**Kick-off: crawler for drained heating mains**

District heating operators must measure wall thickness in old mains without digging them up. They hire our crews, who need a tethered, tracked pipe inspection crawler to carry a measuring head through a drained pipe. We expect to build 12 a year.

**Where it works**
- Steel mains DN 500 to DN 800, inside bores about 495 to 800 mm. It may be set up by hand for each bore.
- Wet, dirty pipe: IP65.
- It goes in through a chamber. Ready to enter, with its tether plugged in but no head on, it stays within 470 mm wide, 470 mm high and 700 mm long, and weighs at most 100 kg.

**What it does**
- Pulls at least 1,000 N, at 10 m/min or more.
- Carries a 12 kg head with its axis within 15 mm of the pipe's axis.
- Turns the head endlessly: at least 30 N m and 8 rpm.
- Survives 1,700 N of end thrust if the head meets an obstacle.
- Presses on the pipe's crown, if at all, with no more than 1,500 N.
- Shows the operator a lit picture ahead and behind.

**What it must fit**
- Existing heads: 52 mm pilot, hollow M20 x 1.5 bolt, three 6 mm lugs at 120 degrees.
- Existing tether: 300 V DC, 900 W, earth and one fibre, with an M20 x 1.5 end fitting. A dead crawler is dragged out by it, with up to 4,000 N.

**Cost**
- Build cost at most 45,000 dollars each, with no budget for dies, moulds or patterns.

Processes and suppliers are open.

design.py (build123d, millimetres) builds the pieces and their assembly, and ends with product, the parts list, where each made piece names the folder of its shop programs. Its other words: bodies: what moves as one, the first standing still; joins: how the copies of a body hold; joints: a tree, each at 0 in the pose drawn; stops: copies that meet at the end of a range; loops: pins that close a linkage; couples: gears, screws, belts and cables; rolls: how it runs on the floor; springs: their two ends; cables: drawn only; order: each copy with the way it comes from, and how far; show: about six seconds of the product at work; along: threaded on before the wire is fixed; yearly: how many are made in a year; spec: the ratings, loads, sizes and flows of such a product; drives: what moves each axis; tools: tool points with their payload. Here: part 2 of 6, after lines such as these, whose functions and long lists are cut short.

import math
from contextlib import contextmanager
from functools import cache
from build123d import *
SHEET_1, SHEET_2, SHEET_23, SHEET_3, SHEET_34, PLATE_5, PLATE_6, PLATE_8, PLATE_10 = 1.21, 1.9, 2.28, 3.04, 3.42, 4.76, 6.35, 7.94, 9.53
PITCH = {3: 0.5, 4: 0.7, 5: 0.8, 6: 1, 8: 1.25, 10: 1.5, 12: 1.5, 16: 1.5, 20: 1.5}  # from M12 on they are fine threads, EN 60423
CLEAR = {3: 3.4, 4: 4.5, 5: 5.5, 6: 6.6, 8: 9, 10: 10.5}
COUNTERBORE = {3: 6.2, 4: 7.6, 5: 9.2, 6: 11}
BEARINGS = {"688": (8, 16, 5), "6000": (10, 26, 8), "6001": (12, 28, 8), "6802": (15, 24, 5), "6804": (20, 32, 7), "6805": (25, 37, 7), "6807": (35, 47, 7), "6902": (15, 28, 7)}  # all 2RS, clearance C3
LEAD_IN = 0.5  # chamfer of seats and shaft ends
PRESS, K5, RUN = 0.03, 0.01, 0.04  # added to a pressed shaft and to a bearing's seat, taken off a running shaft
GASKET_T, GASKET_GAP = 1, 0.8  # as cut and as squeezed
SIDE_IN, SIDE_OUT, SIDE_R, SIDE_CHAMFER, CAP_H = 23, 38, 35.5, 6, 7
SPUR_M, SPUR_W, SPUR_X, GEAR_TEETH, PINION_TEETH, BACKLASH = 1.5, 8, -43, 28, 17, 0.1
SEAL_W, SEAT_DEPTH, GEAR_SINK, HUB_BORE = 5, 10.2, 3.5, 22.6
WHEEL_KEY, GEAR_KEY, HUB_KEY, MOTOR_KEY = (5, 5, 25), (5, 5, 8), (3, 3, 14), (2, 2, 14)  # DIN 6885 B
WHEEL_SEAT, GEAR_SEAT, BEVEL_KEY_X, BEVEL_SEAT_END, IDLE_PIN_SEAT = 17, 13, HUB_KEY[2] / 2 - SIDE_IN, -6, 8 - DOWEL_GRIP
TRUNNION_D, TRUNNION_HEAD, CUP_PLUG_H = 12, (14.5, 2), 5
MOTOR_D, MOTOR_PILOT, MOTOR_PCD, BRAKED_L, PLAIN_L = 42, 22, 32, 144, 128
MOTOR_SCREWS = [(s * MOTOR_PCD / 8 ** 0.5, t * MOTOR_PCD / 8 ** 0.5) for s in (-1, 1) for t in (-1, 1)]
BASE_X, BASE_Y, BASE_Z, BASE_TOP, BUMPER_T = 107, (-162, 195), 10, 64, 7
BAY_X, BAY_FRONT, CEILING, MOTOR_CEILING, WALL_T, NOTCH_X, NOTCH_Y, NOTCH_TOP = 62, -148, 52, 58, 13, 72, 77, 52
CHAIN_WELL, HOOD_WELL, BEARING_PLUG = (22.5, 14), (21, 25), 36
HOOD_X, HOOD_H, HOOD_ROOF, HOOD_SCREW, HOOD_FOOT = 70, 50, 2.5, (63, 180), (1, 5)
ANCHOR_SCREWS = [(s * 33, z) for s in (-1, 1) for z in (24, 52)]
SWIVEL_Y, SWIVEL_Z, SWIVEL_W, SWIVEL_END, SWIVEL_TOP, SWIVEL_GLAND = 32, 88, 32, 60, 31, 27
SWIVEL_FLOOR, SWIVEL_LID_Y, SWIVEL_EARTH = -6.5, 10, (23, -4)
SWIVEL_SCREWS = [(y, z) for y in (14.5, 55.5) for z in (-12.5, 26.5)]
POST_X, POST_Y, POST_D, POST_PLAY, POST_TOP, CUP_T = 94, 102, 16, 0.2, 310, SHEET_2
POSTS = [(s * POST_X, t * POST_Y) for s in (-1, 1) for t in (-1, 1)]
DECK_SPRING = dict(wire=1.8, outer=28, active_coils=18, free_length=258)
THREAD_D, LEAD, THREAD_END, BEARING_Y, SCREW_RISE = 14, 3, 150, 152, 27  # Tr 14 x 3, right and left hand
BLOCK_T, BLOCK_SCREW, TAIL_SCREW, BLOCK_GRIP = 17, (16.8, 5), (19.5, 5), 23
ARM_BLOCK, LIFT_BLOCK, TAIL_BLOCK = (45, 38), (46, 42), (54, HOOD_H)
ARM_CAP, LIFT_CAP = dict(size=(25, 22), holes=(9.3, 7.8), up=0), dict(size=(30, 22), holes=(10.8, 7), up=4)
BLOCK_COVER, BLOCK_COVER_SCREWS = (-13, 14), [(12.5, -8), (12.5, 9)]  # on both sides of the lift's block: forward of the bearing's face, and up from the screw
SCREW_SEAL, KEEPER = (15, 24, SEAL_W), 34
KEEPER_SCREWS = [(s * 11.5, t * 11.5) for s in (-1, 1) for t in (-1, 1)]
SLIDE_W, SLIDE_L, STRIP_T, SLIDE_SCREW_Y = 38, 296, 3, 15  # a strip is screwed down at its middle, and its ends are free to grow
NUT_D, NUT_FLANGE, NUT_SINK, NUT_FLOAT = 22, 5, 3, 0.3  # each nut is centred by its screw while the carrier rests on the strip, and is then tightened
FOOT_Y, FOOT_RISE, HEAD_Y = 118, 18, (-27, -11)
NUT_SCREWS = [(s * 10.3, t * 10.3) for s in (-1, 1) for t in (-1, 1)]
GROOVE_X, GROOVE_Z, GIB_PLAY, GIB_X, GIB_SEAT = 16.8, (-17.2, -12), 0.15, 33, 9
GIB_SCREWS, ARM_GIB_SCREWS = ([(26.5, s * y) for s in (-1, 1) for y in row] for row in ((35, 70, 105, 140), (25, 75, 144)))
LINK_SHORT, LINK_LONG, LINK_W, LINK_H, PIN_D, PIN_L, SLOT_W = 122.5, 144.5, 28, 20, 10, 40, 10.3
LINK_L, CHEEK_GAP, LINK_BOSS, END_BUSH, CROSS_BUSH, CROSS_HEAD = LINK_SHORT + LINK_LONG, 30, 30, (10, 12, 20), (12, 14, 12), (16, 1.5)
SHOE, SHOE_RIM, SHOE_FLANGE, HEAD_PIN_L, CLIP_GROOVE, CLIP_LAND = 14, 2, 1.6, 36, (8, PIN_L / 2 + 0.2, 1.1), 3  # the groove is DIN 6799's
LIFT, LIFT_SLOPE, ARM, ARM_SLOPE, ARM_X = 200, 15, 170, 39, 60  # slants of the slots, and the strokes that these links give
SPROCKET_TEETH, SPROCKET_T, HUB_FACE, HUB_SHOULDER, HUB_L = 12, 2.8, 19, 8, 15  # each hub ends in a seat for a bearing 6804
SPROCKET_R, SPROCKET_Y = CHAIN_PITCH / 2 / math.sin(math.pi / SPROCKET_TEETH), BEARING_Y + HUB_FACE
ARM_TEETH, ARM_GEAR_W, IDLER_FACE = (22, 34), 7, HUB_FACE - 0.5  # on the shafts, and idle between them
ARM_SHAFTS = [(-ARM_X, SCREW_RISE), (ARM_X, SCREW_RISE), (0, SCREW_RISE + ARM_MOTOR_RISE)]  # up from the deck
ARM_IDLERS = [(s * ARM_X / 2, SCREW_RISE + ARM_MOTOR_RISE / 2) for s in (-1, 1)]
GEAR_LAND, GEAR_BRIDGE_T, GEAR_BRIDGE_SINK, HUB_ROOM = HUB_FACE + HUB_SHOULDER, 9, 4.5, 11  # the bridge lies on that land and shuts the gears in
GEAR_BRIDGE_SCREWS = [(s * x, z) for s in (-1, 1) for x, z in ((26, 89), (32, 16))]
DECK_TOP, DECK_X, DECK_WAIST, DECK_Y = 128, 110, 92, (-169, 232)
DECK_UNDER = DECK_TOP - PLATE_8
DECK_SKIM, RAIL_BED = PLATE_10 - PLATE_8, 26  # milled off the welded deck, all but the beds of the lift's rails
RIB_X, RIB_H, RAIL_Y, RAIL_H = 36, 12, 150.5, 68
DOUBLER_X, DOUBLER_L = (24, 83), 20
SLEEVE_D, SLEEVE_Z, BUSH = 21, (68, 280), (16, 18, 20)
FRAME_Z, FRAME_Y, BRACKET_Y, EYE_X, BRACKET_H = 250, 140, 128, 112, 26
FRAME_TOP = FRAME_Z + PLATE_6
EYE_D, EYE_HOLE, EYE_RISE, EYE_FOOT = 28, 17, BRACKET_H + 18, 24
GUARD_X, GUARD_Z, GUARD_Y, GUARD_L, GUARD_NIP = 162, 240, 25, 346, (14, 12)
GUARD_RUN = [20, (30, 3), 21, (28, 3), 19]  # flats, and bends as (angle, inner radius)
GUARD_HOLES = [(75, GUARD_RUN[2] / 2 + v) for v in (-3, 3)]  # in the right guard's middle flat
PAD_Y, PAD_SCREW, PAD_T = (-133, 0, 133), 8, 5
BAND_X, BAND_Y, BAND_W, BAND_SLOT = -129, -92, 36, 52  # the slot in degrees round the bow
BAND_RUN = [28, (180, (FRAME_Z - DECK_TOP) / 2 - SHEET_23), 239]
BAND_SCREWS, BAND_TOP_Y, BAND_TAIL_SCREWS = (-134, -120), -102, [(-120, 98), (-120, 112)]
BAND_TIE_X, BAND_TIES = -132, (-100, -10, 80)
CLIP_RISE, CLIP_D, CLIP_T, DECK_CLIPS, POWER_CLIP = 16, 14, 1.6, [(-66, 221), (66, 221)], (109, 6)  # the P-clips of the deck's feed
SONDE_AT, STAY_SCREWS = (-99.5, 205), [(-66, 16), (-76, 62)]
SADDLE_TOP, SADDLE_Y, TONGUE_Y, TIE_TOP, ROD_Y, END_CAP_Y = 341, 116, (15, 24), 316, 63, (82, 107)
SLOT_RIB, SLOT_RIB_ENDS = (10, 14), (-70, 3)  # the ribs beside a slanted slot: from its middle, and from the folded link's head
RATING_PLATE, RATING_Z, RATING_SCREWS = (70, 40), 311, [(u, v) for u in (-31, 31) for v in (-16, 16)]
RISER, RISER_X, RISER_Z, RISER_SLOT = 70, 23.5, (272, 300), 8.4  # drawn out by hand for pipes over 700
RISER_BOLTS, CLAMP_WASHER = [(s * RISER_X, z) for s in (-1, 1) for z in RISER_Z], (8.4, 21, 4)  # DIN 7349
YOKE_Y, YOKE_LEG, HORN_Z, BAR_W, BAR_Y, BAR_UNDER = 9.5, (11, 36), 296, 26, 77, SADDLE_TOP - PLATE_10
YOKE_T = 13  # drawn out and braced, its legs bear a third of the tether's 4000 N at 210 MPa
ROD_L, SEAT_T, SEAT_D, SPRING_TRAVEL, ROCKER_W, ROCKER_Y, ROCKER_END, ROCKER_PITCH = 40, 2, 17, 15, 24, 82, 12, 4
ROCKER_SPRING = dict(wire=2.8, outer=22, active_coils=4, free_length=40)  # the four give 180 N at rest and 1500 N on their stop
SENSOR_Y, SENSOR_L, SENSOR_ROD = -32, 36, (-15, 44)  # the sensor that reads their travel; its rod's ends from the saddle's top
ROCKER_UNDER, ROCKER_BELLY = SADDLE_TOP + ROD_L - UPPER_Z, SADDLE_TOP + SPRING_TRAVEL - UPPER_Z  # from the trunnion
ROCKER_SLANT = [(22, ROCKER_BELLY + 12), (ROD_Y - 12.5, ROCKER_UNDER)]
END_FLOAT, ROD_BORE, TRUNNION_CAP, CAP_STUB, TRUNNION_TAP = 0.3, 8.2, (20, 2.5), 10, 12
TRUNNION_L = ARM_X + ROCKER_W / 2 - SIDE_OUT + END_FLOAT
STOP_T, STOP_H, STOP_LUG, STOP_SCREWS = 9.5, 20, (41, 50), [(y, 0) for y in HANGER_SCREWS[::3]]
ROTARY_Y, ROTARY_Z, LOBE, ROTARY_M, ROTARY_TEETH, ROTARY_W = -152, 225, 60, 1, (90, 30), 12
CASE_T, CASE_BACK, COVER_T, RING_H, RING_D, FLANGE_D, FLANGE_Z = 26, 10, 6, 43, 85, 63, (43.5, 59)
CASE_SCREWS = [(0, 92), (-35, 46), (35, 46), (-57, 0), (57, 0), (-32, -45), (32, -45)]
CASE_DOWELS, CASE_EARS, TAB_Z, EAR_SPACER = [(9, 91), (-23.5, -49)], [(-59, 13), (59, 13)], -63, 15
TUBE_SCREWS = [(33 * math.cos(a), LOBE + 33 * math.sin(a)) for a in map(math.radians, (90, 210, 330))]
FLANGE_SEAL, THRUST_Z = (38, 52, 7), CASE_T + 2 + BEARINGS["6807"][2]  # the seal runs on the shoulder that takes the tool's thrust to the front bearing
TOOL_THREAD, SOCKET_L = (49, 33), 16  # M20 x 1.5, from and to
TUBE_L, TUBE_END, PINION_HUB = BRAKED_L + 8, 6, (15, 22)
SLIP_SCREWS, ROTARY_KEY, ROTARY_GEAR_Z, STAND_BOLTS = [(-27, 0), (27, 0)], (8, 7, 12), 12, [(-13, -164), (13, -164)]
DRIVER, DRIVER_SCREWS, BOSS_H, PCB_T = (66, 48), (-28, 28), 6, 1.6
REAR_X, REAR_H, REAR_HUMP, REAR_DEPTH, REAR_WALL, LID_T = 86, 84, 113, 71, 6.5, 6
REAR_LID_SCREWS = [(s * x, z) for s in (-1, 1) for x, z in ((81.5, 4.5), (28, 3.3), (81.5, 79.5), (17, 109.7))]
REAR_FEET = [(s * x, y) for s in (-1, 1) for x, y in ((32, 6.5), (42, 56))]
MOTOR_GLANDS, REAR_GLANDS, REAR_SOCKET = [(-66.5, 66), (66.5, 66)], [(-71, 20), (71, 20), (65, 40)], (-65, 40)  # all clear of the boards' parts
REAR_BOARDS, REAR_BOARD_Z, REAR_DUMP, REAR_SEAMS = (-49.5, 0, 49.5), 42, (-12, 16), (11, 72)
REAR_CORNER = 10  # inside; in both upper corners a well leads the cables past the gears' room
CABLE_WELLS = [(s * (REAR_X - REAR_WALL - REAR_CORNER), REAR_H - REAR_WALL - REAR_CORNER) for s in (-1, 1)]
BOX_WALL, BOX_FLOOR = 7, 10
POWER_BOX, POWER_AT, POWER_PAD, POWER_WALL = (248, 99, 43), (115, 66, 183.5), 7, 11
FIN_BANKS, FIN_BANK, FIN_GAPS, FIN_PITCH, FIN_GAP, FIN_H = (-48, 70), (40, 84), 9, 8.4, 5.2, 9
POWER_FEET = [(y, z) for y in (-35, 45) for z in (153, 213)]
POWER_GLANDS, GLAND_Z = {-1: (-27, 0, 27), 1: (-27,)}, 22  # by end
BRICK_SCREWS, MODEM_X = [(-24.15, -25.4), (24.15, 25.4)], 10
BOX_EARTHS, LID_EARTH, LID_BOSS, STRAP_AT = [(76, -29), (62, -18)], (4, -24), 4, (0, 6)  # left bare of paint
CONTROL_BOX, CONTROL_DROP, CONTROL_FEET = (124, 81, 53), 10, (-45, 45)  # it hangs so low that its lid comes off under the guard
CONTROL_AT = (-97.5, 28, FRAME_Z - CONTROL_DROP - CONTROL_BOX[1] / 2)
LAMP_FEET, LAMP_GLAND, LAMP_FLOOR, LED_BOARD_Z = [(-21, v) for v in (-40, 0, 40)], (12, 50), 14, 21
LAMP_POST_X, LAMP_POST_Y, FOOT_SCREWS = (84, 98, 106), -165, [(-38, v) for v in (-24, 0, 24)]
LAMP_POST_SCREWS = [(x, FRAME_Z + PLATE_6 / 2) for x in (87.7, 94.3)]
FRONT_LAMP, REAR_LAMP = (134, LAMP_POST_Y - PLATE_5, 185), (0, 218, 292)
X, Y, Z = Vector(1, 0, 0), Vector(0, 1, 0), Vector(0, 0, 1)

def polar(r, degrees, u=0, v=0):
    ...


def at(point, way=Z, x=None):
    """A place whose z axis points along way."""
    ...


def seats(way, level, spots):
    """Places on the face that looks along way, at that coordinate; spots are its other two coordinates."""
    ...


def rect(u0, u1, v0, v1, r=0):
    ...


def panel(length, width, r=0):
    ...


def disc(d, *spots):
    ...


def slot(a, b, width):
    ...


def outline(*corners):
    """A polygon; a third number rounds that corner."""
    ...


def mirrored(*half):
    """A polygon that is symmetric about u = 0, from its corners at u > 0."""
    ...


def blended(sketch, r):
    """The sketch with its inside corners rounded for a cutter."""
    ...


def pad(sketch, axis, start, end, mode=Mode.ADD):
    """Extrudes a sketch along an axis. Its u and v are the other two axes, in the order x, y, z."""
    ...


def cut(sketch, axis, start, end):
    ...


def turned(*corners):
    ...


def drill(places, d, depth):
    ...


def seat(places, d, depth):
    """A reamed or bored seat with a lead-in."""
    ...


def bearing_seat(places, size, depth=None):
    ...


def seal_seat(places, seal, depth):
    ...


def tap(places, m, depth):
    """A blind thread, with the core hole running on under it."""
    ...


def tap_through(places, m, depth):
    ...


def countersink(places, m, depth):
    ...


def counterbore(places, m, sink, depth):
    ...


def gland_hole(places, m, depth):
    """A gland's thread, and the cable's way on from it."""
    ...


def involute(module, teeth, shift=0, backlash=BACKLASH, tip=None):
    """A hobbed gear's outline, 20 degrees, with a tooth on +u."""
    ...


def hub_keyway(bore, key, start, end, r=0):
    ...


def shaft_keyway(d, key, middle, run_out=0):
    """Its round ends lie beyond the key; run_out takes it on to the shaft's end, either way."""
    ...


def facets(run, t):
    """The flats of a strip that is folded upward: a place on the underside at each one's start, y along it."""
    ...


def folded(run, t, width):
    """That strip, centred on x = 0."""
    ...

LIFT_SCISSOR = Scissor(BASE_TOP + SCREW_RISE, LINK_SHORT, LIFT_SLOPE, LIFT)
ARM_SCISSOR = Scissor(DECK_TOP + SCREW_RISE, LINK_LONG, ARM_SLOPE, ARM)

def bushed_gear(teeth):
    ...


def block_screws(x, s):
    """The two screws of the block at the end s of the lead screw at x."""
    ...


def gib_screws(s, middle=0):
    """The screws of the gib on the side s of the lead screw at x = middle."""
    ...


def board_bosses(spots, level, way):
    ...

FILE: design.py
def coil(spring, length):
    with BuildPart() as p:
        pad(disc(spring["outer"]) - disc(spring["outer"] - 2 * spring["wire"]), Z, 0, length)
    return p.part


@cache
def make_deck_spring():
    return coil(DECK_SPRING, DECK_UNDER - BASE_TOP - CUP_T)


@cache
def make_lift_hood():  # from the tail block's back
    depth, (ledge, foot) = BASE_Y[1] - BEARING_Y - WALL_T, HOOD_FOOT
    with BuildPart() as p:
        pad(rect(-HOOD_X, HOOD_X, 0, depth, 3), Z, 0, foot)
        pad(rect(ledge - HOOD_X, HOOD_X - ledge, 0, depth - ledge, 3), Z, foot, HOOD_H)
        cut(rect(-HOOD_WELL[0], HOOD_WELL[0], -10, HOOD_WELL[1], 7), Z, 0, HOOD_H - HOOD_ROOF)
        counterbore(seats(Z, HOOD_H, [(s * HOOD_SCREW[0], HOOD_SCREW[1] - BEARING_Y - WALL_T) for s in (-1, 1)]), 4, HOOD_H - BLOCK_GRIP, HOOD_H)
        for s in (-1, 1):
            cut(rect(s * 26, s * 56, 4, depth - 4, 7), Z, 0, HOOD_H - HOOD_ROOF)
    return p.part


@cache
def make_anchor_plate():  # y up from the floor
    with BuildPart() as p:
        pad(rect(-41, 41, 15, 61, 4), Z, 0, PLATE_10)
        drill(seats(Z, PLATE_10, ANCHOR_SCREWS), CLEAR[6], PLATE_10)
    return p.part


@cache
def make_anchor_cheek():  # x from the base's back, y up from the floor
    with BuildPart() as p:
        pad(outline((PLATE_10, 20), (PLATE_10 + 5, 20, 3), (SWIVEL_Y + 16, 66, 20), (SWIVEL_Y + 16, SWIVEL_Z + 16, 15), (SWIVEL_Y - 16, SWIVEL_Z + 16, 15),
                    (SWIVEL_Y - 16, 72, 12), (PLATE_10, 58)), Z, 0, PLATE_8)
        drill(seats(Z, PLATE_8, [(SWIVEL_Y, SWIVEL_Z)]), CLEAR[8], PLATE_8)
    return p.part


@cache
def make_swivel():  # about its pivot
    half = SWIVEL_W / 2
    with BuildPart() as p:
        pad(outline((-14, -17, 10), (SWIVEL_END, -17), (SWIVEL_END, SWIVEL_TOP), (SWIVEL_LID_Y, SWIVEL_TOP), (SWIVEL_LID_Y - 4, 17, 7), (-14, 17, 10)), X, -half, half)
        cut(rect(SWIVEL_LID_Y, SWIVEL_END, -17, SWIVEL_TOP), X, half - SHEET_23, half)
        cut(rect(17, SWIVEL_END - 10, -11, SWIVEL_TOP - 6, 7), X, SWIVEL_FLOOR, half)  # the fibre turns here on a radius of 25
        tap_through(seats(X, half, [(0, 0)]), 8, SWIVEL_W)
        tap(seats(X, half - SHEET_23, SWIVEL_SCREWS), 3, 5)
        tap(seats(X, SWIVEL_FLOOR, [SWIVEL_EARTH]), 4, 6.3)
        gland_hole(seats(Y, SWIVEL_END, [(0, 0)]), 20, 12)
        tap_through(seats(Z, SWIVEL_TOP, [(0, SWIVEL_GLAND)]), 12, 7)
    return p.part


@cache
def make_swivel_lid():
    with BuildPart() as p:
        pad(rect(SWIVEL_LID_Y + 0.2, SWIVEL_END, -17, SWIVEL_TOP, 1), Z, 0, SHEET_23)
        countersink(seats(Z, SHEET_23, SWIVEL_SCREWS), 3, SHEET_23)
    return p.part


@cache
def make_bearing_plug():  # holds the lift motor's shaft beyond its sprocket
    length = BASE_Y[1] - SPROCKET_Y - HUB_SHOULDER
    with BuildPart() as p:
        pad(panel(BEARING_PLUG - RUN, BEARING_PLUG - RUN, 7.2), Z, 0, length)
        chamfer(faces().sort_by(Axis.Z)[0].edges(), LEAD_IN)
        bearing_seat([at((0, 0, 0), -Z)], "6804")
        drill([at((0, 0, length))], 28, length)
    return p.part


# ================================================================ lead screws and scissors
def screw_block(size, thick, screw_at):
    """About the screw's axis; z runs outward from the face that looks at the nuts."""
    pad(rect(-size[0] / 2, size[0] / 2, -SCREW_RISE, size[1] - SCREW_RISE), Z, 0, thick)
    counterbore(seats(Y, size[1] - SCREW_RISE, [(s * screw_at[0], screw_at[1]) for s in (-1, 1)]), 4, size[1] - BLOCK_GRIP, size[1])


def nose_block(size, cap):
    """Its bearing stays 0.5 off the seat's floor, and takes no thrust."""
    _, outside, width = BEARINGS["688"]
    screw_block(size, BLOCK_T, BLOCK_SCREW)
    bearing_seat([at((0, 0, 0), -Z)], "688", width + 0.5)
    drill([at((0, 0, BLOCK_T))], outside - 4, BLOCK_T)
    tap(seats(Z, BLOCK_T, cap_screws(cap)), 3, 6)


def screw_entry(face):
    """A lead screw's way through a wall, from its wet face inward: lip seal, fixed bearing, and the threads for that bearing's keeper."""
    seal_seat([face * at((0, 0, 0), -Z)], SCREW_SEAL, SEAL_W)
    bearing_seat([face * at((0, 0, WALL_T))], "6000")
    tap([face * place for place in seats(Z, WALL_T, KEEPER_SCREWS)], 3, 7)


def cap_screws(cap):
    return [(s * cap["holes"][0], cap["up"] + t * cap["holes"][1]) for s in (-1, 1) for t in (-1, 1)]


@cache
def make_arm_block():
    with BuildPart() as p:
        nose_block(ARM_BLOCK, ARM_CAP)
    return p.part


@cache
def make_lift_block():
    with BuildPart() as p:
        nose_block(LIFT_BLOCK, LIFT_CAP)
        for s in (-1, 1):
            tap(seats(s * X, s * LIFT_BLOCK[0] / 2, [(v, u) for u, v in BLOCK_COVER_SCREWS]), 3, 5)
    return p.part


@cache
def make_block_cover():
    with BuildPart() as p:
        pad(rect(0, BLOCK_T, *BLOCK_COVER, 2), Z, 0, SHEET_2)
        drill(seats(Z, SHEET_2, BLOCK_COVER_SCREWS), CLEAR[3], SHEET_2)
    return p.part


@cache
def make_tail_block():
    with BuildPart() as p:
        screw_block(TAIL_BLOCK, WALL_T, TAIL_SCREW)
        screw_entry(Location())
    return p.part


SEAL_SLEEVE_BORE, SEAL_SLEEVE_L = BEARINGS["6000"][0] + 0.03, BEARING_Y + SEAL_W - THREAD_END


@cache
def make_seal_sleeve():  # the lip's hard track, clamped between a lead screw's shoulder and its fixed bearing
    with BuildPart() as p:
        turned((SEAL_SLEEVE_BORE, 0, 0.3), (SCREW_SEAL[0], 0, 0.8), (SCREW_SEAL[0], SEAL_SLEEVE_L, 0.8), (SEAL_SLEEVE_BORE, SEAL_SLEEVE_L, 0.3))
    return p.part


@cache
def make_bearing_keeper():
    with BuildPart() as p:
        pad(panel(KEEPER, KEEPER, 5.5) - disc(BEARINGS["6000"][1] - 4), Z, 0, SHEET_23)
        countersink(seats(Z, SHEET_23, KEEPER_SCREWS), 3, SHEET_23)
    return p.part


def block_cap(cap):
    pad(Pos(0, cap["up"]) * panel(*cap["size"], 2.5), Z, 0, SHEET_2)
    drill(seats(Z, SHEET_2, cap_screws(cap)), CLEAR[3], SHEET_2)


@cache
def make_arm_cap():
    with BuildPart() as p:
        block_cap(ARM_CAP)
        drill([at((0, 0, SHEET_2))], 9, SHEET_2)  # a key goes in here to wind the arm by hand
    return p.part


@cache
def make_lift_cap():
    with BuildPart() as p:
        block_cap(LIFT_CAP)
    return p.part


@cache
def make_slide_strip():  # the gibs keep its ends in line
    with BuildPart() as p:
        pad(panel(SLIDE_W, SLIDE_L, 3), Z, 0, STRIP_T)
        for s in (-1, 1):
            cut(rect(s * (CHEEK_GAP / 2 - 1), s * SLIDE_W, -TONGUE_Y[1], TONGUE_Y[1], 3), Z, 0, STRIP_T)  # for the folded saddle's tongue
        countersink(seats(Z, STRIP_T, [(0, s * SLIDE_SCREW_Y) for s in (-1, 1)]), 3, STRIP_T)
    return p.part


@cache
def make_carrier():  # about the screw's axis under the pin; the nut lies toward -y
    sole, top, half, gap = STRIP_T - SCREW_RISE + 0.05, FOOT_RISE + LINK_H / 2, PIN_L / 2, LINK_W / 2 + 0.1
    with BuildPart() as p:
        pad(mirrored((half - 5, sole), (half, sole + 5), (half, 10), (half - 10, 20)), Y, *HEAD_Y)
        pad(mirrored((half - 5, sole), (half, sole + 5), (half, top), (gap, top), (gap, -12, 6.6)), Y, HEAD_Y[1], LINK_H / 2)
        fillet(edges().filter_by(Axis.X).group_by(Axis.Z)[-1].group_by(Axis.Y)[-1], 9.5)
        drill(seats(X, half, [(0, FOOT_RISE)]), PIN_D + 0.03, PIN_L)
        seat(seats(-Y, HEAD_Y[0], [(0, 0)]), NUT_D + 2 * NUT_FLOAT, HEAD_Y[1] - HEAD_Y[0])
        tap(seats(-Y, HEAD_Y[0], NUT_SCREWS), 3, 7)
        for s in (-1, 1):
            cut(rect(s * GROOVE_X, s * half, *GROOVE_Z), Y, HEAD_Y[0], LINK_H / 2)  # for the gibs
    return p.part


def gib(length, screws):
    """Keeps the carriers from tipping and lifting, so that the screw only pulls."""
    side, tip, under, top = PIN_L / 2 + 0.3, GROOVE_X + 0.2, SCREW_RISE + GROOVE_Z[0] + GIB_PLAY, SCREW_RISE + GROOVE_Z[1] - GIB_PLAY
    pad(outline((side, 0), (GIB_X, 0), (GIB_X, top), (tip, top), (tip, under), (side, under)), Y, -length / 2, length / 2)
    counterbore(seats(Z, top, screws), 5, top - GIB_SEAT, top)


@cache
def make_lift_gib():  # on the base
    with BuildPart() as p:
        gib(SLIDE_L, GIB_SCREWS)
    return p.part


@cache
def make_arm_gib():  # on the deck
    sleeves = [(POST_X - ARM_X, s * POST_Y) for s in (-1, 1)]
    with BuildPart() as p:
        gib(2 * THREAD_END, ARM_GIB_SCREWS)
        cut(disc(SLEEVE_D + 1, *sleeves), Z, 0, SCREW_RISE)
        cut(disc(31, *sleeves), Z, 0, SHEET_34 + 1)  # over the sleeves' collars
        cut(rect(0, PIN_L / 2 + 1.3, -TONGUE_Y[0] - 5.5, TONGUE_Y[0] + 5.5, 6.6), Z, 0, SCREW_RISE)  # for the folded saddle's tongue
    return p.part


@cache
def make_link():  # about the crossing; the short arm toward +y; halved between its hubs
    half, r = LINK_W / 2, LINK_BOSS / 2 + 1
    with BuildPart() as p:
        pad(blended(slot((-LINK_LONG, 0), (LINK_SHORT, 0), LINK_H) + disc(LINK_BOSS), 40), X, -half, half)
        cut(rect(-0.05, half + 1, 55 - LINK_LONG, LINK_SHORT - 50), Z, -r, r)
        cut(outline((-10, LINK_SHORT - 15, 3), (10, LINK_SHORT - 15, 3), (0, LINK_SHORT - 38, 3)), Z, -r, r)
        seat(seats(X, -0.05, [(0, 0)]), CROSS_BUSH[1], half)
        drill(seats(-X, -half, [(0, 0)]), CROSS_HEAD[0] + 0.5, CROSS_HEAD[1])
        seat(seats(X, half, [(-LINK_LONG, 0), (LINK_SHORT, 0)]), END_BUSH[1], LINK_W)
    return p.part


@cache
def make_cross_pin():  # pressed into one link up to its head, running in the other's bush; its ends guide the saddle
    half, link, tight, free = PIN_L / 2, LINK_W / 2, CROSS_BUSH[1] + PRESS, CROSS_BUSH[0] - RUN
    head, under = CROSS_HEAD[0], CROSS_HEAD[1] - link
    with BuildPart() as p:
        turned((0, -half), (PIN_D, -half, LEAD_IN), (PIN_D, -link), (head, -link), (head, under), (tight, under), (tight, -0.2, LEAD_IN), (free, -0.2),
               (free, link, LEAD_IN), (PIN_D, link), (PIN_D, half, LEAD_IN), (0, half))
    return p.part


@cache
def make_foot_pin():  # pushed in by hand, with a clip at each end
    d, (groove, start, width) = PIN_D - RUN, CLIP_GROOVE
    end = [(d, start), (groove, start), (groove, start + width), (d, start + width), (d, start + CLIP_LAND, LEAD_IN), (0, start + CLIP_LAND)]
    with BuildPart() as p:
        turned(*((c[0], -c[1], *c[2:]) for c in end[::-1]), *end)
    return p.part


@cache
def make_head_pin():  # pushed in by hand; a shoe is screwed to each end
    d, half = PIN_D - RUN, HEAD_PIN_L / 2
    with BuildPart() as p:
        turned((0, -half), (d, -half, LEAD_IN), (d, half, LEAD_IN), (0, half))
        tap([at((0, 0, s * half), s * Z) for s in (-1, 1)], 4, 8)
    return p.part


@cache
def make_shoe():  # about its pin's middle; x along the slot
    inner, outer = LINK_W / 2 + 0.1, PIN_L / 2 + SHOE_FLANGE
    with BuildPart() as p:
        pad(panel(SHOE, SHOE - 0.1, 3), Z, inner, PIN_L / 2)
        pad(panel(SHOE, SHOE + 2 * SHOE_RIM, 3), Z, PIN_L / 2, outer)
        seat([at((0, 0, inner), -Z)], PIN_D, HEAD_PIN_L / 2 - inner)
        countersink([at((0, 0, outer))], 4, outer - HEAD_PIN_L / 2)
    return p.part


@cache
def make_screw_gear():  # on the arm's motor and on both its screws
    hub = BEARINGS["6804"][0] + K5
    with BuildPart() as p:
        pad(involute(SPUR_M, ARM_TEETH[0]), Z, 0, ARM_GEAR_W)
        turned((0, ARM_GEAR_W), (23, ARM_GEAR_W), (23, HUB_SHOULDER), (hub, HUB_SHOULDER), (hub, HUB_L, LEAD_IN), (0, HUB_L))
        seat([at((0, 0, 0), -Z)], 10, HUB_L)
        hub_keyway(10, HUB_KEY, 0, HUB_L)
    return p.part


@cache
def make_arm_idler():
    return bushed_gear(ARM_TEETH[1])

@cache
def make_gear_bridge():  # the bulkhead between the arm's gears and the boards; it holds the motor's shaft and both idlers' pins; in the rear box's coordinates
    (*screws, motor), top, (well_x, well_z) = ARM_SHAFTS, GEAR_LAND + GEAR_BRIDGE_T, CABLE_WELLS[1]
    with BuildPart() as p:
        pad(rear_outline(REAR_WALL + 0.2, REAR_CORNER), Y, GEAR_LAND, top)
        for s in (-1, 1):
            cut(rect(s * (well_x - REAR_CORNER), s * (REAR_X + REAR_CORNER), well_z - REAR_CORNER, REAR_HUMP, REAR_CORNER), Y, GEAR_LAND, top)  # over the cables' wells
        cut(panel(48, 52, 7), Y, GEAR_LAND, top)  # round the brake resistor
        for spots, d in ((screws, 25), ([motor], 28)):  # closed domes over the hubs
            pad(disc(d + 5, *spots), Y, top, GEAR_LAND + HUB_ROOM + 2)
            drill(seats(-Y, GEAR_LAND, spots), d, HUB_ROOM)
        bearing_seat(seats(-Y, GEAR_LAND, [motor]), "6804")
        seat(seats(-Y, GEAR_LAND, ARM_IDLERS), 8.03, 6)
        counterbore(seats(Y, top, GEAR_BRIDGE_SCREWS), 4, GEAR_BRIDGE_SINK, GEAR_BRIDGE_T)
    return p.part


# ================================================================ deck frame, welded
@cache
def make_deck():  # the seats of the slide strips, gibs, screw blocks and rear box are one milled face, left bare of paint
    front, rear = DECK_Y
    with BuildPart() as p:
        pad(mirrored((DECK_X, front, 4), (DECK_X, -90, 5), (DECK_WAIST, -72, 5), (DECK_WAIST, 66, 5), (DECK_X, 74, 5), (DECK_X, rear - 15, 5), (DECK_X - 15, rear, 5))
            + rect(BAND_X + 3, -100, BAND_TAIL_SCREWS[0][1] - 8, BAND_TAIL_SCREWS[1][1] + 8, 4), Z, 0, PLATE_8)
        pad(panel(2 * RAIL_BED, 2 * RAIL_Y), Z, PLATE_8, PLATE_10)
        cut(panel(CHEEK_GAP, 2 * RAIL_Y + 2, 1) + panel(PIN_L + 3, 16, 3), Z, 0, PLATE_10)  # for the lift's links
        top = lambda *spots: seats(Z, PLATE_8, spots)
        drill(top(*POSTS), SLEEVE_D + 0.2, PLATE_8)
        drill(top(*((x, BEARING_Y + y) for x, y in REAR_FEET)), CLEAR[5], PLATE_8)
        drill(top(SONDE_AT), CLEAR[6], PLATE_8)
        tap_through(top(*STAND_BOLTS, *(spot for s in (-1, 1) for t in (-1, 1) for spot in gib_screws(t, s * ARM_X))), 5, PLATE_8)
        tap_through(top(*block_screws(-ARM_X, -1), *block_screws(ARM_X, -1), *BAND_TAIL_SCREWS, *DECK_CLIPS), 4, PLATE_8)
        tap_through(top(*((s * ARM_X, t * SLIDE_SCREW_Y) for s in (-1, 1) for t in (-1, 1))), 3, PLATE_8)
    return p.part


@cache
def make_deck_rib():
    with BuildPart() as p:
        pad(outline((DECK_Y[0], 0), (DECK_Y[0], -RIB_H, 2), (105, -RIB_H, 5), (125, -3), (125, 0)), Z, 0, PLATE_5)
        cut(disc(7, *((y, 0) for _, y in ARM_GIB_SCREWS)), Z, 0, PLATE_5)  # keeps the weld off the gibs' threads
        cut(rect(DECK_Y[0], DECK_Y[0] + DOUBLER_L + 3, -SHEET_3, 0), Z, 0, PLATE_5)  # over the doubler
    return p.part


@cache
def make_deck_doubler():  # under the left arm's block; it is turned over for the right one
    with BuildPart() as p:
        pad(rect(*DOUBLER_X, DECK_Y[0], DECK_Y[0] + DOUBLER_L, 1), Z, 0, SHEET_3)
        drill(seats(Z, SHEET_3, block_screws(ARM_X, -1)), CLEAR[5], SHEET_3)  # lets the tap through
    return p.part


@cache
def make_deck_apron():
    with BuildPart() as p:
        pad(mirrored((DECK_X - 18, 0), (DECK_X - 18, -2), (DECK_X - 50, -RIB_H, 5)), Z, 0, PLATE_5)
    return p.part


@cache
def make_lift_rail():
    with BuildPart() as p:
        pad(mirrored((RAIL_Y, DECK_SKIM), (RAIL_Y, RAIL_H, 6), (RAIL_Y - 20, RAIL_H, 10), (40, RAIL_H - 18, 10)), Z, 0, PLATE_5)
        cut(LIFT_SCISSOR.slots(DECK_TOP), Z, 0, PLATE_5)
        cut(slot((0, -10), (0, LIFT_SCISSOR.cross_z - DECK_TOP), 16), Z, 0, PLATE_5)
    return p.part


@cache
def make_sleeve():
    top = SLEEVE_Z[1] - SLEEVE_Z[0]
    with BuildPart() as p:
        turned((SLEEVE_D, 0), (SLEEVE_D, top), (BUSH[1], top, 0.3), (BUSH[1], 0, 0.3))
    return p.part


@cache
def make_sleeve_collar():
    with BuildPart() as p:
        pad(disc(29) - disc(SLEEVE_D + 0.2), Z, 0, SHEET_34)
    return p.part


def control_feet():
    return [(CONTROL_AT[0] - BOX_FLOOR / 2, CONTROL_AT[1] + y) for y in CONTROL_FEET]


@cache
def make_top_frame():
    with BuildPart() as p:
        pad(panel(2 * DECK_X + 8, 2 * FRAME_Y, 6) + rect(-142, -100, BAND_TOP_Y - 9, BAND_TOP_Y + 9, 4)
            + rect(*LAMP_POST_X[:2], LAMP_POST_Y + PLATE_6, -100) + rect(-50, 50, 100, REAR_LAMP[1], 3), Z, 0, PLATE_6)
        for s, t in ((-1, -1), (-1, 1), (1, -1), (1, 1)):
            pad(rect(s * POST_X, s * (EYE_X + 8), t * POST_Y, t * (BRACKET_Y + EYE_FOOT / 2 + 4), 4), Z, 0, PLATE_6)  # under the eyes' feet and their seams
        cut(mirrored((76, -129, 2), (76, -90, 5), (91, -80, 3), (91, 80, 3), (76, 90, 5), (76, 129, 2)), Z, 0, PLATE_6)
        cut(rect(-36, 36, FRAME_Y + 4, REAR_LAMP[1] - 20, 8), Z, 0, PLATE_6)
        drill(seats(Z, PLATE_6, POSTS), SLEEVE_D + 0.2, PLATE_6)
        drill(seats(Z, PLATE_6, control_feet()), CLEAR[5], PLATE_6)
        tap_through(seats(Z, PLATE_6, [(x, BAND_TOP_Y) for x in BAND_SCREWS]), 4, PLATE_6)
        tap(seats(-Y, LAMP_POST_Y + PLATE_6, [(x, z - FRAME_Z) for x, z in LAMP_POST_SCREWS]), 3, 7)
    return p.part


@cache
def make_gearbox_tab():  # about its hole
    with BuildPart() as p:
        pad(mirrored((9, -9, 5), (9, FRAME_Z - ROTARY_Z - CASE_EARS[0][1])), Z, 0, PLATE_8)
        tap_through([at((0, 0, PLATE_8))], 5, PLATE_8)
    return p.part


@cache
def make_lamp_post():  # x as the crawler's, y up from the deck
    (inner, neck, outer), top, middle = LAMP_POST_X, FRAME_TOP - DECK_TOP, FRONT_LAMP[2] - DECK_TOP
    with BuildPart() as p:
        pad(outline((inner, 0), (outer, 0), (outer, middle + 30, 3), (neck, top - 8, 3), (neck, top), (inner, top)), Z, 0, PLATE_6)
        tap_through(seats(Z, PLATE_6, [(FRONT_LAMP[0] + u, middle + v) for u, v in FOOT_SCREWS]), 4, PLATE_6)
        drill(seats(Z, PLATE_6, [(x, z - DECK_TOP) for x, z in LAMP_POST_SCREWS]), CLEAR[3], PLATE_6)
    return p.part


@cache
def make_lamp_rib():  # x forward from the lamp post's face, y up from the deck
    ledge, top, middle = LAMP_POST_Y - DECK_Y[0], FRAME_Z - 2 - DECK_TOP, FRONT_LAMP[2] - DECK_TOP
    with BuildPart() as p:
        pad(outline((0, 0), (ledge, 0), (12, middle - 30, 5), (12, middle + 30, 5), (ledge, top), (0, top)), Z, 0, SHEET_3)
    return p.part


@cache
def make_lamp_foot():  # in the lamp's coordinates, from the post's face
    ear, back = FOOT_SCREWS[-1], LAMP_FEET[-1]
    with BuildPart() as p:
        pad(rect(ear[0] - 6, back[0], -ear[1] - 6, ear[1] + 6, 2) + rect(back[0] - 8, back[0] + 8, -back[1] - 8, back[1] + 8, 4), Z, 0, PLATE_5)
        drill(seats(Z, PLATE_5, LAMP_FEET), CLEAR[5], PLATE_5)
        countersink(seats(Z, PLATE_5, FOOT_SCREWS), 4, PLATE_5)
    return p.part


@cache
def make_lamp_bracket():
    with BuildPart() as p:
        pad(mirrored((49, 0), (49, 25, 6)), Z, 0, PLATE_6)
        drill(seats(Z, PLATE_6, [(v, REAR_LAMP[2] + u - FRAME_TOP) for u, v in LAMP_FEET]), CLEAR[5], PLATE_6)
    return p.part


GUARD_PLACE = at((GUARD_X, GUARD_Y, GUARD_Z), -X, -Y)


@cache
def make_guard_bracket():  # x as the crawler's, y up from the top frame
    inside = [(GUARD_PLACE * place * Pos(0, s, SHEET_23)).position for place, length in zip(facets(GUARD_RUN, SHEET_23)[1:], GUARD_RUN[2::2]) for s in (0, length - 1)]
    with BuildPart() as p:
        pad(outline((86, 0), (EYE_X + 7, 0), (EYE_X + 7, 10, 3), (132, 18, 10), *((v.X, v.Z - FRAME_TOP) for v in inside), (EYE_X + 10, BRACKET_H), (EYE_X - 7, BRACKET_H), (86, 4)), Z, 0, PLATE_6)
        drill(seats(Z, PLATE_6, [(101, 10)]), 6.5, PLATE_6)
    return p.part


@cache
def make_lifting_eye():  # y up from the top frame; it straddles the bracket, and is welded down all four corners and round both feet
    with BuildPart() as p:
        pad(blended(disc(EYE_D, (0, EYE_RISE)) + rect(-EYE_FOOT / 2, EYE_FOOT / 2, 0, EYE_RISE), 5), Z, 0, PLATE_6)
        cut(panel(PLATE_6 + 0.2, 2 * BRACKET_H), Z, 0, PLATE_6)
        drill(seats(Z, PLATE_6, [(0, EYE_RISE)]), EYE_HOLE, PLATE_6)
    return p.part


def pad_places():
    """The middle of each skid pad on a guard's outside, z outward."""
    return [place * at((x, length / 2, 0), -Z) for place, length in zip(facets(GUARD_RUN, SHEET_23), GUARD_RUN[::2]) for x in PAD_Y]


def pad_screws():
    return [place * Pos(s * PAD_SCREW, 0) for place in pad_places() for s in (-1, 1)]


def guard():
    folded(GUARD_RUN, SHEET_23, GUARD_L)
    flats, (along, across), end = facets(GUARD_RUN, SHEET_23), GUARD_NIP, GUARD_L / 2
    for s in (-1, 1):
        for place, edge, way in ((flats[0], 0, 1), (flats[-1], GUARD_RUN[-1], -1)):
            extrude(place * outline((s * end, edge), (s * (end - along), edge), (s * end, edge + way * across)), amount=SHEET_23, mode=Mode.SUBTRACT)


@cache
def make_left_guard():
    with BuildPart() as p:
        guard()
    return p.part


@cache
def make_right_guard():
    with BuildPart() as p:
        guard()
        drill(pad_screws(), CLEAR[3], SHEET_23)
        drill([facets(GUARD_RUN, SHEET_23)[1] * place for place in seats(-Z, 0, GUARD_HOLES)], 2.5, SHEET_23)
    return p.part


@cache
def make_skid_pad():
    with BuildPart() as p:
        pad(panel(30, 12, 3), Z, 0, PAD_T)
        countersink(seats(Z, PAD_T, [(s * PAD_SCREW, 0) for s in (-1, 1)]), 3, PAD_T)
    return p.part


def tie_slot():
    return slot((-7, 0), (7, 0), 3)


@cache
def make_cable_band():
    top, tail = facets(BAND_RUN, SHEET_23)
    radius, bow_y = BAND_RUN[1][1] + SHEET_23, BAND_Y - BAND_RUN[0]
    with BuildPart() as p:
        folded(BAND_RUN, SHEET_23, BAND_W)
        drill([top * at((x - BAND_X, BAND_Y - BAND_TOP_Y, SHEET_23)) for x in BAND_SCREWS], CLEAR[4], SHEET_23)
        drill([tail * at((x - BAND_X, y - bow_y, SHEET_23)) for x, y in BAND_TAIL_SCREWS], CLEAR[4], SHEET_23)
        drill([tail * at((BAND_TIE_X + s * 7.5 - BAND_X, y - bow_y, SHEET_23)) for y in BAND_TIES for s in (-1, 1)], 3.4, SHEET_23)
        tie = Pos(0, BAND_RUN[0], radius) * Rot(BAND_SLOT, 0, 0) * Pos(0, 0, -radius - 1)
        extrude(tie * tie_slot(), amount=5, mode=Mode.SUBTRACT)
    return p.part


@cache
def make_sonde_stay():  # in the rear lid's coordinates
    with BuildPart() as p:
        pad(outline((-77, 4, 2), (-52, 4, 2), (-73, 100, 2), (-98, 100, 2)), Z, 0, SHEET_3)
        drill(seats(Z, SHEET_3, STAY_SCREWS), CLEAR[3], SHEET_3)
        drill(seats(Z, SHEET_3, [REAR_LID_SCREWS[2]]), 7, SHEET_3)
    return p.part


# ================================================================ saddle, welded, and rockers
def slotted_plate():
    """What all four plates of the saddle share; y runs up, from 0 at its top."""
    (y, z), slope = ARM_SCISSOR.head, math.radians(ARM_SLOPE)
    edge = lambda u: z + (u - y) * math.tan(slope) - SHOE / math.cos(slope) - SADDLE_TOP
    low, high = ARM_SCISSOR.cross_end - SADDLE_TOP, ARM_SCISSOR.cross_z - SADDLE_TOP
    pad(mirrored((TONGUE_Y[0], low - 11, 5), (TONGUE_Y[1], edge(TONGUE_Y[1]), 8), (SADDLE_Y, edge(SADDLE_Y), 3), (SADDLE_Y, -8), (SADDLE_Y - 8, 0)), Z, 0, PLATE_5)
    cut(ARM_SCISSOR.slots(SADDLE_TOP), Z, 0, PLATE_5)
    cut(slot((0, low - 20), (0, high + 0.5), SLOT_W), Z, 0, PLATE_5)  # keeps the saddle level


def rating_screws(zero=0):
    return [(u, RATING_Z + v - zero) for u, v in RATING_SCREWS]


@cache
def make_saddle_plate():  # the outer plate
    y, z = ARM_SCISSOR.head
    with BuildPart() as p:
        slotted_plate()
        for s, t in ((-1, -1), (-1, 1), (1, -1), (1, 1)):
            pad(Pos(s * y, z - SADDLE_TOP) * Rot(0, 0, s * ARM_SLOPE) * rect(s * SLOT_RIB_ENDS[0], s * SLOT_RIB_ENDS[1], t * SLOT_RIB[0], t * SLOT_RIB[1]), Z, PLATE_5, PLATE_8)
        tap_through(seats(Z, PLATE_5, rating_screws(SADDLE_TOP)), 3, PLATE_5)
        drill(seats(Z, PLATE_5, [(s * u, v) for s in (-1, 1) for u, v in ((50, -18), (83, -6))]), 3.4, PLATE_5)
    return p.part


@cache
def make_saddle_cheek():  # the inner plate
    with BuildPart() as p:
        slotted_plate()
        cut(rect(YOKE_Y - 0.5, YOKE_Y + YOKE_T + 0.7, HORN_Z - 1.5 - SADDLE_TOP, 10, 1.5), Z, 0, PLATE_5)  # for the yoke
    return p.part


@cache
def make_rating_plate():
    with BuildPart() as p:
        pad(panel(*RATING_PLATE, 2), Z, 0, SHEET_1)
        drill(seats(Z, SHEET_1, RATING_SCREWS), CLEAR[3], SHEET_1)
    return p.part


@cache
def make_saddle_top():  # joins a pair of plates at one end
    with BuildPart() as p:
        pad(panel(CHEEK_GAP, END_CAP_Y[1] - END_CAP_Y[0]), Z, 0, SHEET_3)
    return p.part


@cache
def make_saddle_tie():  # y up from the floor; it straddles the rotary motor's gland
    (inner, outer), end, low = YOKE_LEG, ARM_X - CHEEK_GAP / 2 - PLATE_5, RISER_Z[0] - 10
    with BuildPart() as p:
        pad(mirrored((inner, HORN_Z, 5), (inner, low, 4), (outer, low), (end, low + 4), (end, TIE_TOP)), Z, 0, PLATE_8)
        tap_through(seats(Z, PLATE_8, RISER_BOLTS), 8, PLATE_8)
    return p.part


@cache
def make_yoke():  # y up from the floor; its legs slide on the saddle's tie, and its horns carry the riser bars
    (inner, outer), low, horn, play = YOKE_LEG, RISER_Z[0] - RISER, BAR_W / 2 - 2, (RISER_SLOT - 8) / 2
    with BuildPart() as p:
        pad(mirrored((inner, HORN_Z, 5), (inner, low - 11, 5), (outer, low - 11, 5), (outer, HORN_Z, 3.5), (ARM_X - horn, HORN_Z, 5), (ARM_X + horn, BAR_UNDER - 8, 5),
                     (ARM_X + horn, BAR_UNDER), (ARM_X - horn, BAR_UNDER), (outer + 5, TIE_TOP, 5)), Z, 0, YOKE_T)
        for s in (-1, 1):
            cut(slot((s * RISER_X, low + play), (s * RISER_X, RISER_Z[1] - play), RISER_SLOT), Z, 0, YOKE_T)
    return p.part


@cache
def make_riser_bar():  # lies between a pair of saddle plates
    with BuildPart() as p:
        pad(panel(BAR_W, 2 * BAR_Y, 4), Z, 0, PLATE_10)
        drill(seats(Z, PLATE_10, [(0, s * ROD_Y) for s in (-1, 1)]), SEAT_D, PLATE_10)
        tap_through(seats(Z, PLATE_10, [(0, SENSOR_Y)]), 12, PLATE_10)
    return p.part


@cache
def make_spring_seat():  # the guide rod's head lies up inside it
    d, top, flange, pilot = SEAT_D + PRESS, 18, ROCKER_SPRING["outer"], 15.5
    with BuildPart() as p:
        turned((ROD_BORE, 0), (13.5, 0), (13.5, -9), (d, -9, 0.4), (d, 0), (flange, 0), (flange, SEAT_T), (pilot, SEAT_T), (pilot, top, LEAD_IN), (ROD_BORE, top))
    return p.part


@cache
def make_rocker_spring():
    return coil(ROCKER_SPRING, ROD_L - SEAT_T)


@cache
def make_rocker():  # about the trunnion
    under, top, (low, high), half = ROCKER_UNDER, ROCKER_UNDER + ROCKER_END + 1, ROCKER_SLANT, ROCKER_W / 2
    with BuildPart() as p:
        pad(mirrored((11, ROCKER_BELLY, 4), (*low, 10), (*high, 6), (ROCKER_Y, under), (ROCKER_Y, under + ROCKER_END - 2), (4 - SENSOR_Y, top)), X, -half, half)
        drill(seats(X, half, [(0, 0)]), 16, ROCKER_W)
        tap_through(seats(-Z, under, [(0, s * ROD_Y) for s in (-1, 1)]), 6, ROCKER_END + 1)
        drill(seats(-Z, ROCKER_BELLY, [(0, SENSOR_Y)]), COUNTERBORE[3], -ROCKER_BELLY)
        tap(seats(-Z, 0, [(0, SENSOR_Y)]), 3, 10)
        drill(seats(X, half, [(-25, 2), (-25, 11)]), 3.4, ROCKER_W)
        drill(seats(X, half, [(20, 1)]), 6.6, ROCKER_W)
    return p.part


@cache
def make_pitch_stop():  # z outward from the track's side; its lugs meet the rocker's underside
    bar = mirrored((12, -15, 8), (STOP_LUG[1], -10, 2), (STOP_LUG[1], 7, 2), (12, 15, 8))
    lug = bar & rect(*STOP_LUG, -15, 15) & Rot(0, 0, -ROCKER_PITCH) * outline(*ROCKER_SLANT, (ROD_Y, -30), (0, -30))
    with BuildPart() as p:
        pad(bar, Z, 0, STOP_T)
        pad(lug, Z, STOP_T, STOP_H)
        mirror(about=Plane.YZ)
        drill([at((0, 0, STOP_T))], 22, STOP_T)
        countersink(seats(Z, STOP_T, STOP_SCREWS), 6, STOP_T)
    return p.part


@cache
def make_rocker_bush():  # z outward from the rocker's inner face
    reach, d = ARM_X - ROCKER_W / 2 - SIDE_OUT - END_FLOAT, 16 + PRESS
    with BuildPart() as p:
        turned((TRUNNION_D, -reach, 0.4), (21, -reach, LEAD_IN), (21, 0), (d, 0), (d, ROCKER_W, LEAD_IN), (TRUNNION_D, ROCKER_W, 0.4))
    return p.part


@cache
def make_trunnion():  # z outward from the track's side; pressed through the side plate from inside, up to its head
    (head, sink), back, journal = TRUNNION_HEAD, SIDE_IN - SIDE_OUT, TRUNNION_D - RUN
    with BuildPart() as p:
        turned((0, back), (head, back, 0.3), (head, back + sink), (TRUNNION_D, back + sink), (TRUNNION_D, 0), (journal, 0), (journal, TRUNNION_L, LEAD_IN), (0, TRUNNION_L))
        tap([at((0, 0, TRUNNION_L))], 6, TRUNNION_TAP)
    return p.part


@cache
def make_trunnion_cap():  # keeps the rocker on its pin; z outward from the pin's end
    d, thick = TRUNNION_CAP
    with BuildPart() as p:
        turned((0, -CAP_STUB), (6, -CAP_STUB, 0.7), (6, -2), (4.5, -2), (4.5, 0), (d, 0), (d, thick, LEAD_IN), (0, thick))  # M6
        drill(seats(Z, thick, [(s * 7.5, 0) for s in (-1, 1)]), 2.5, thick)  # for a pin spanner
    return p.part


# ================================================================ rotary drive
@cache
def pear():
    lean = math.degrees(math.asin((53 - 38) / LOBE))
    flank = mirrored(polar(53, lean), polar(38, lean, 0, LOBE))
    ears = mirrored((63.5, -7.5, 7), (67.5, 20.5, 7))
    left, right = (slot(CASE_SCREWS[5 + k], (CASE_DOWELS[1][0] * (1 - 2 * k), CASE_DOWELS[1][1]), 12) for k in (0, 1))
    return blended(disc(106) + disc(76, (0, LOBE)) + flank + ears + left + right, 5)


def rotary_room():
    return disc(ROTARY_M * (ROTARY_TEETH[0] + 2) + 3) + disc(44, (0, LOBE))


@cache
def make_gear_case():
    with BuildPart() as p:
        pad(pear(), Z, 0, CASE_T)
        pad(blended(disc(106) + rect(-8, 8, TAB_Z - 7, -40, 3), 2.6), Z, 6, CASE_T - 8)
        cut(rotary_room(), Z, CASE_BACK, CASE_T)
        bearing_seat([at((0, 0, 0), -Z)], "6805")
        drill([at((0, 0, CASE_BACK))], 33, CASE_BACK)
        seat([at((0, LOBE, 0), -Z)], MOTOR_PILOT, CASE_BACK)
        counterbore(seats(Z, CASE_BACK, [(u, LOBE + v) for u, v in MOTOR_SCREWS]), 4, 5, CASE_BACK)
        tap(seats(Z, CASE_T, CASE_SCREWS), 4, 9)
        drill(seats(Z, CASE_T, CASE_DOWELS), 3, 10)
        drill(seats(Z, CASE_T, CASE_EARS), CLEAR[5], CASE_T)
        drill(seats(Z, CASE_T - 8, [(0, TAB_Z)]), CLEAR[5], CASE_T)
        tap(seats(-Z, 0, TUBE_SCREWS + SLIP_SCREWS), 3, 7)
    return p.part


@cache
def make_case_cover():
    top = CASE_T + COVER_T
    ribs = disc(RING_D) + disc(46, (0, LOBE))
    for a in (0, 45, 135, 180, 205, 270, 335):
        ribs += Rot(0, 0, a) * rect(30, 51, -2, 2)
    with BuildPart() as p:
        pad(pear(), Z, CASE_T, top)
        pad(blended(ribs, 2.6), Z, top, top + 7)
        pad(disc(RING_D), Z, top, RING_H)
        pad(blended(disc(RING_D) + rect(-2, 2, 30, LOBE) + disc(22, (0, LOBE + 1)), 2.6), Z, top, top + 9)
        pad(disc(22, (0, LOBE + 1)), Z, top, top + 12)
        chamfer(faces().sort_by(Axis.Z)[-1].edges(), 1.5)
        seal_seat([at((0, 0, RING_H))], FLANGE_SEAL, RING_H - THRUST_Z)
        bearing_seat([at((0, 0, THRUST_Z))], "6807")
        drill([at((0, 0, top))], 43, COVER_T)
        bearing_seat([at((0, LOBE, CASE_T), -Z)], "6804", ROTARY_GEAR_Z + PINION_HUB[1] - CASE_T)  # for the pinion's hub
        drill([at((0, LOBE, CASE_T), -Z)], 28, 10)
        drill(seats(Z, top, CASE_SCREWS), CLEAR[4], COVER_T)
        drill(seats(Z, top, CASE_DOWELS), 3.02, COVER_T)
        drill(seats(Z, top, CASE_EARS), CLEAR[5], COVER_T)
    return p.part


@cache
def make_flange_shaft():
    (back, front), (mouth, end), collar, bearing, hub, core = FLANGE_Z, TOOL_THREAD, 52, CASE_T + 2, 30 + PRESS, 20 - PITCH[20]
    small, large = BEARINGS["6805"][0] + K5, BEARINGS["6807"][0] + K5
    with BuildPart() as p:
        turned((14, -22), (20 - RUN, -22, LEAD_IN), (20 - RUN, -3), (small, -3, LEAD_IN), (small, -1.3), (23.9, -1.3), (23.9, 0), (small, 0), (small, 7), (28.5, 7), (28.5, 10),
               (hub, 10, LEAD_IN), (hub, ROTARY_GEAR_Z + ROTARY_W), (large, ROTARY_GEAR_Z + ROTARY_W, LEAD_IN), (large, THRUST_Z),
               (FLANGE_SEAL[0], THRUST_Z, 0.3), (FLANGE_SEAL[0], back), (RING_D, back, LEAD_IN), (RING_D, collar, 2), (FLANGE_D, collar), (FLANGE_D, front, 1.5), (52, front, LEAD_IN), (52, front - 4), (23, front - 4, 1),
               (23, mouth), (20, mouth), (20, end), (core, end), (core, bearing), (14, bearing))  # the tool's pilot is 52 H7, and its hollow bolt M20 x 1.5
        cut(disc(74) - disc(FLANGE_D), Z, collar - 3, collar)  # for the tool's dust lip
        shaft_keyway(30, ROTARY_KEY, ROTARY_GEAR_Z + ROTARY_W / 2 - 0.5)
        for a in (30, 150, 270):
            cut(Rot(0, 0, a) * rect(22, 29, -3, 3, 2), Z, front - 4, front)  # the tool's three lugs
    return p.part


@cache
def make_rotary_gear():
    with BuildPart() as p:
        pad(involute(ROTARY_M, ROTARY_TEETH[0]), Z, 0, ROTARY_W)
        seat([at((0, 0, ROTARY_W))], 30, ROTARY_W)
        hub_keyway(30, ROTARY_KEY, 0, ROTARY_W)
    return p.part


@cache
def make_rotary_pinion():  # its hub runs in a bearing in the cover
    (shoulder, end), hub = PINION_HUB, BEARINGS["6804"][0] + K5
    with BuildPart() as p:
        pad(involute(ROTARY_M, ROTARY_TEETH[1]), Z, 0, ROTARY_W)
        turned((0, ROTARY_W), (23, ROTARY_W), (23, shoulder), (hub, shoulder), (hub, end, LEAD_IN), (0, end))
        seat([at((0, 0, 0), -Z)], 10, end)
        hub_keyway(10, HUB_KEY, 0, end)
    return p.part


@cache
def make_motor_tube():  # z rearward from the case
    end, floor = TUBE_L, TUBE_L - TUBE_END
    with BuildPart() as p:
        turned((48, 0, LEAD_IN), (74, 0), (74, 4), (56, 4), (56, end, 2), (12, end), (12, floor), (48, floor))  # M12 for the gland
        drill(seats(Z, 4, [(u, v - LOBE) for u, v in TUBE_SCREWS]), CLEAR[3], 4)
    return p.part


@cache
def make_gearbox_stand():  # on the deck, y from the case's back
    with BuildPart() as p:
        pad(rect(-27, 27, DECK_Y[0] - ROTARY_Y, 1), Z, 0, 7)
        pad(rect(-27, 27, -6, 1), Z, 7, 39)
        drill(seats(Z, 7, [(x, y - ROTARY_Y) for x, y in STAND_BOLTS]), CLEAR[5], 7)
        tap_through(seats(Y, 1, [(0, ROTARY_Z + TAB_Z - DECK_TOP)]), 5, 7)
    return p.part


# ================================================================ boxes and lamps
def rear_outline(inset=0, r=4):
    return mirrored((REAR_X - inset, inset, r), (REAR_X - inset, REAR_H - inset, r), (51 - inset * 0.4, REAR_H - inset, 10), (23 - inset * 0.4, REAR_HUMP - inset, 10))


def rear_board_screws():
    return [(x, REAR_BOARD_Z + v) for x in REAR_BOARDS for v in DRIVER_SCREWS]


def arm_gear_room():
    """Round the five gears, the motor's screws and the bearings' keepers."""
    corner = panel(2 * (REAR_X - REAR_WALL - ARM_X), 2 * (SCREW_RISE - REAR_WALL), REAR_CORNER)
    return disc(SPUR_M * (ARM_TEETH[1] + 2) + 2, *ARM_IDLERS) + disc(41, ARM_SHAFTS[2]) + [Pos(*spot) * corner for spot in ARM_SHAFTS[:2]]

@cache
def make_rear_box():  # on the deck, y from its front
    motor, boss = ARM_SHAFTS[2], IDLER_FACE - 0.1
    with BuildPart() as p:
        pad(rear_outline(), Y, 0, REAR_DEPTH)
        cut(rear_outline(REAR_WALL, REAR_CORNER), Y, GEAR_LAND, REAR_DEPTH)
        cut(arm_gear_room() + disc(2 * REAR_CORNER, *CABLE_WELLS), Y, WALL_T, GEAR_LAND)
        pad(disc(14, *ARM_IDLERS), Y, WALL_T, boss)
        seat(seats(Y, boss, ARM_IDLERS), IDLE_PIN_SEAT, 12)
        tap(seats(Y, GEAR_LAND, GEAR_BRIDGE_SCREWS), 4, 9)
        tap(seats(Y, GEAR_LAND, [REAR_DUMP]), 3, 7)
        for face in seats(Y, 0, ARM_SHAFTS[:2]):
            screw_entry(face)
        seat(seats(-Y, 0, [motor]), MOTOR_PILOT, WALL_T)
        drill(seats(-Y, 0, [(u, motor[1] + v) for u, v in MOTOR_SCREWS]), CLEAR[4], WALL_T)
        tap(seats(Y, REAR_DEPTH, REAR_LID_SCREWS), 3, 8)
        tap(seats(-Z, 0, REAR_FEET[::2]), 5, 10)
        tap_through(seats(-Z, 0, REAR_FEET[1::2]), 5, REAR_WALL)
        gland_hole(seats(Z, REAR_H, REAR_GLANDS), 12, REAR_WALL + 4)
        gland_hole(seats(Z, REAR_H, [REAR_SOCKET]), 16, REAR_WALL + 1)
        gland_hole(seats(-Y, 0, MOTOR_GLANDS), 12, WALL_T)
    return p.part


@cache
def make_rear_lid():  # z forward from its inner face
    with BuildPart() as p:
        pad(rear_outline(), Z, -LID_T, 0)
        board_bosses(rear_board_screws(), 0, 1)
        drill(seats(Z, 0, REAR_LID_SCREWS), CLEAR[3], LID_T)
        tap(seats(-Z, -LID_T, STAY_SCREWS), 3, 4.2)
        for v in REAR_SEAMS:
            cut(Pos(0, v) * panel(2 * REAR_X, 2.7), Z, -LID_T, 0.6 - LID_T)
    return p.part


def lid_screws(size, count):
    """count screws along each long edge of a side box, and three more along each short edge."""
    u, v = size[0] / 2 - BOX_WALL / 2, size[1] / 2 - BOX_WALL / 2
    return [((u - 2) * (2 * k / (count - 1) - 1), s * v) for k in range(count) for s in (-1, 1)] + [(s * u, t * v / 2) for s in (-1, 1) for t in (-1, 0, 1)]


POWER_SCREWS, CONTROL_SCREWS = lid_screws(POWER_BOX, 8), lid_screws(CONTROL_BOX, 6)


def box_room(size, wall=BOX_WALL):
    return panel(size[0] - 2 * wall, size[1] - 2 * wall, 10)


def side_box(size, screws, wall=BOX_WALL):
    """About the middle of its back; z outward."""
    pad(panel(*size[:2], 4), Z, 0, size[2])
    cut(box_room(size, wall), Z, BOX_FLOOR, size[2])
    tap(seats(Z, size[2], screws), 3, 8)


def power_feet():
    return [(y - POWER_AT[1], z - POWER_AT[2]) for y, z in POWER_FEET]


def modem_screws():
    return [(MODEM_X, s * 30) for s in (-1, 1)]


@cache
def make_power_box():
    half, feet = POWER_BOX[0] / 2, power_feet()
    with BuildPart() as p:
        side_box(POWER_BOX, POWER_SCREWS, POWER_WALL)
        cut(box_room(POWER_BOX), Z, POWER_BOX[2] - GASKET_GAP, POWER_BOX[2])  # the gasket lies sunk, and the lid gives its heat to the bare rim
        pad(rect(feet[0][0] - 10, feet[-1][0] + 10, feet[0][1] - 10, feet[-1][1] + 10, 6), Z, -POWER_PAD, 0)
        tap(seats(-Z, -POWER_PAD, feet), 6, 11.5)
        tap(seats(Z, BOX_FLOOR, modem_screws()), 3, 6.5)
        tap(seats(Z, BOX_FLOOR, BOX_EARTHS) + seats(X, half, [STRAP_AT]), 4, 6.5)
        tap(seats(Y, POWER_BOX[1] / 2, [POWER_CLIP]), 4, 8)
        for s, row in POWER_GLANDS.items():
            gland_hole(seats(s * X, s * half, [(v, GLAND_Z) for v in row]), 12, POWER_WALL + 1)
    return p.part


def brick_screws():
    return [(x + u, -v) for x in FIN_BANKS for u, v in BRICK_SCREWS]
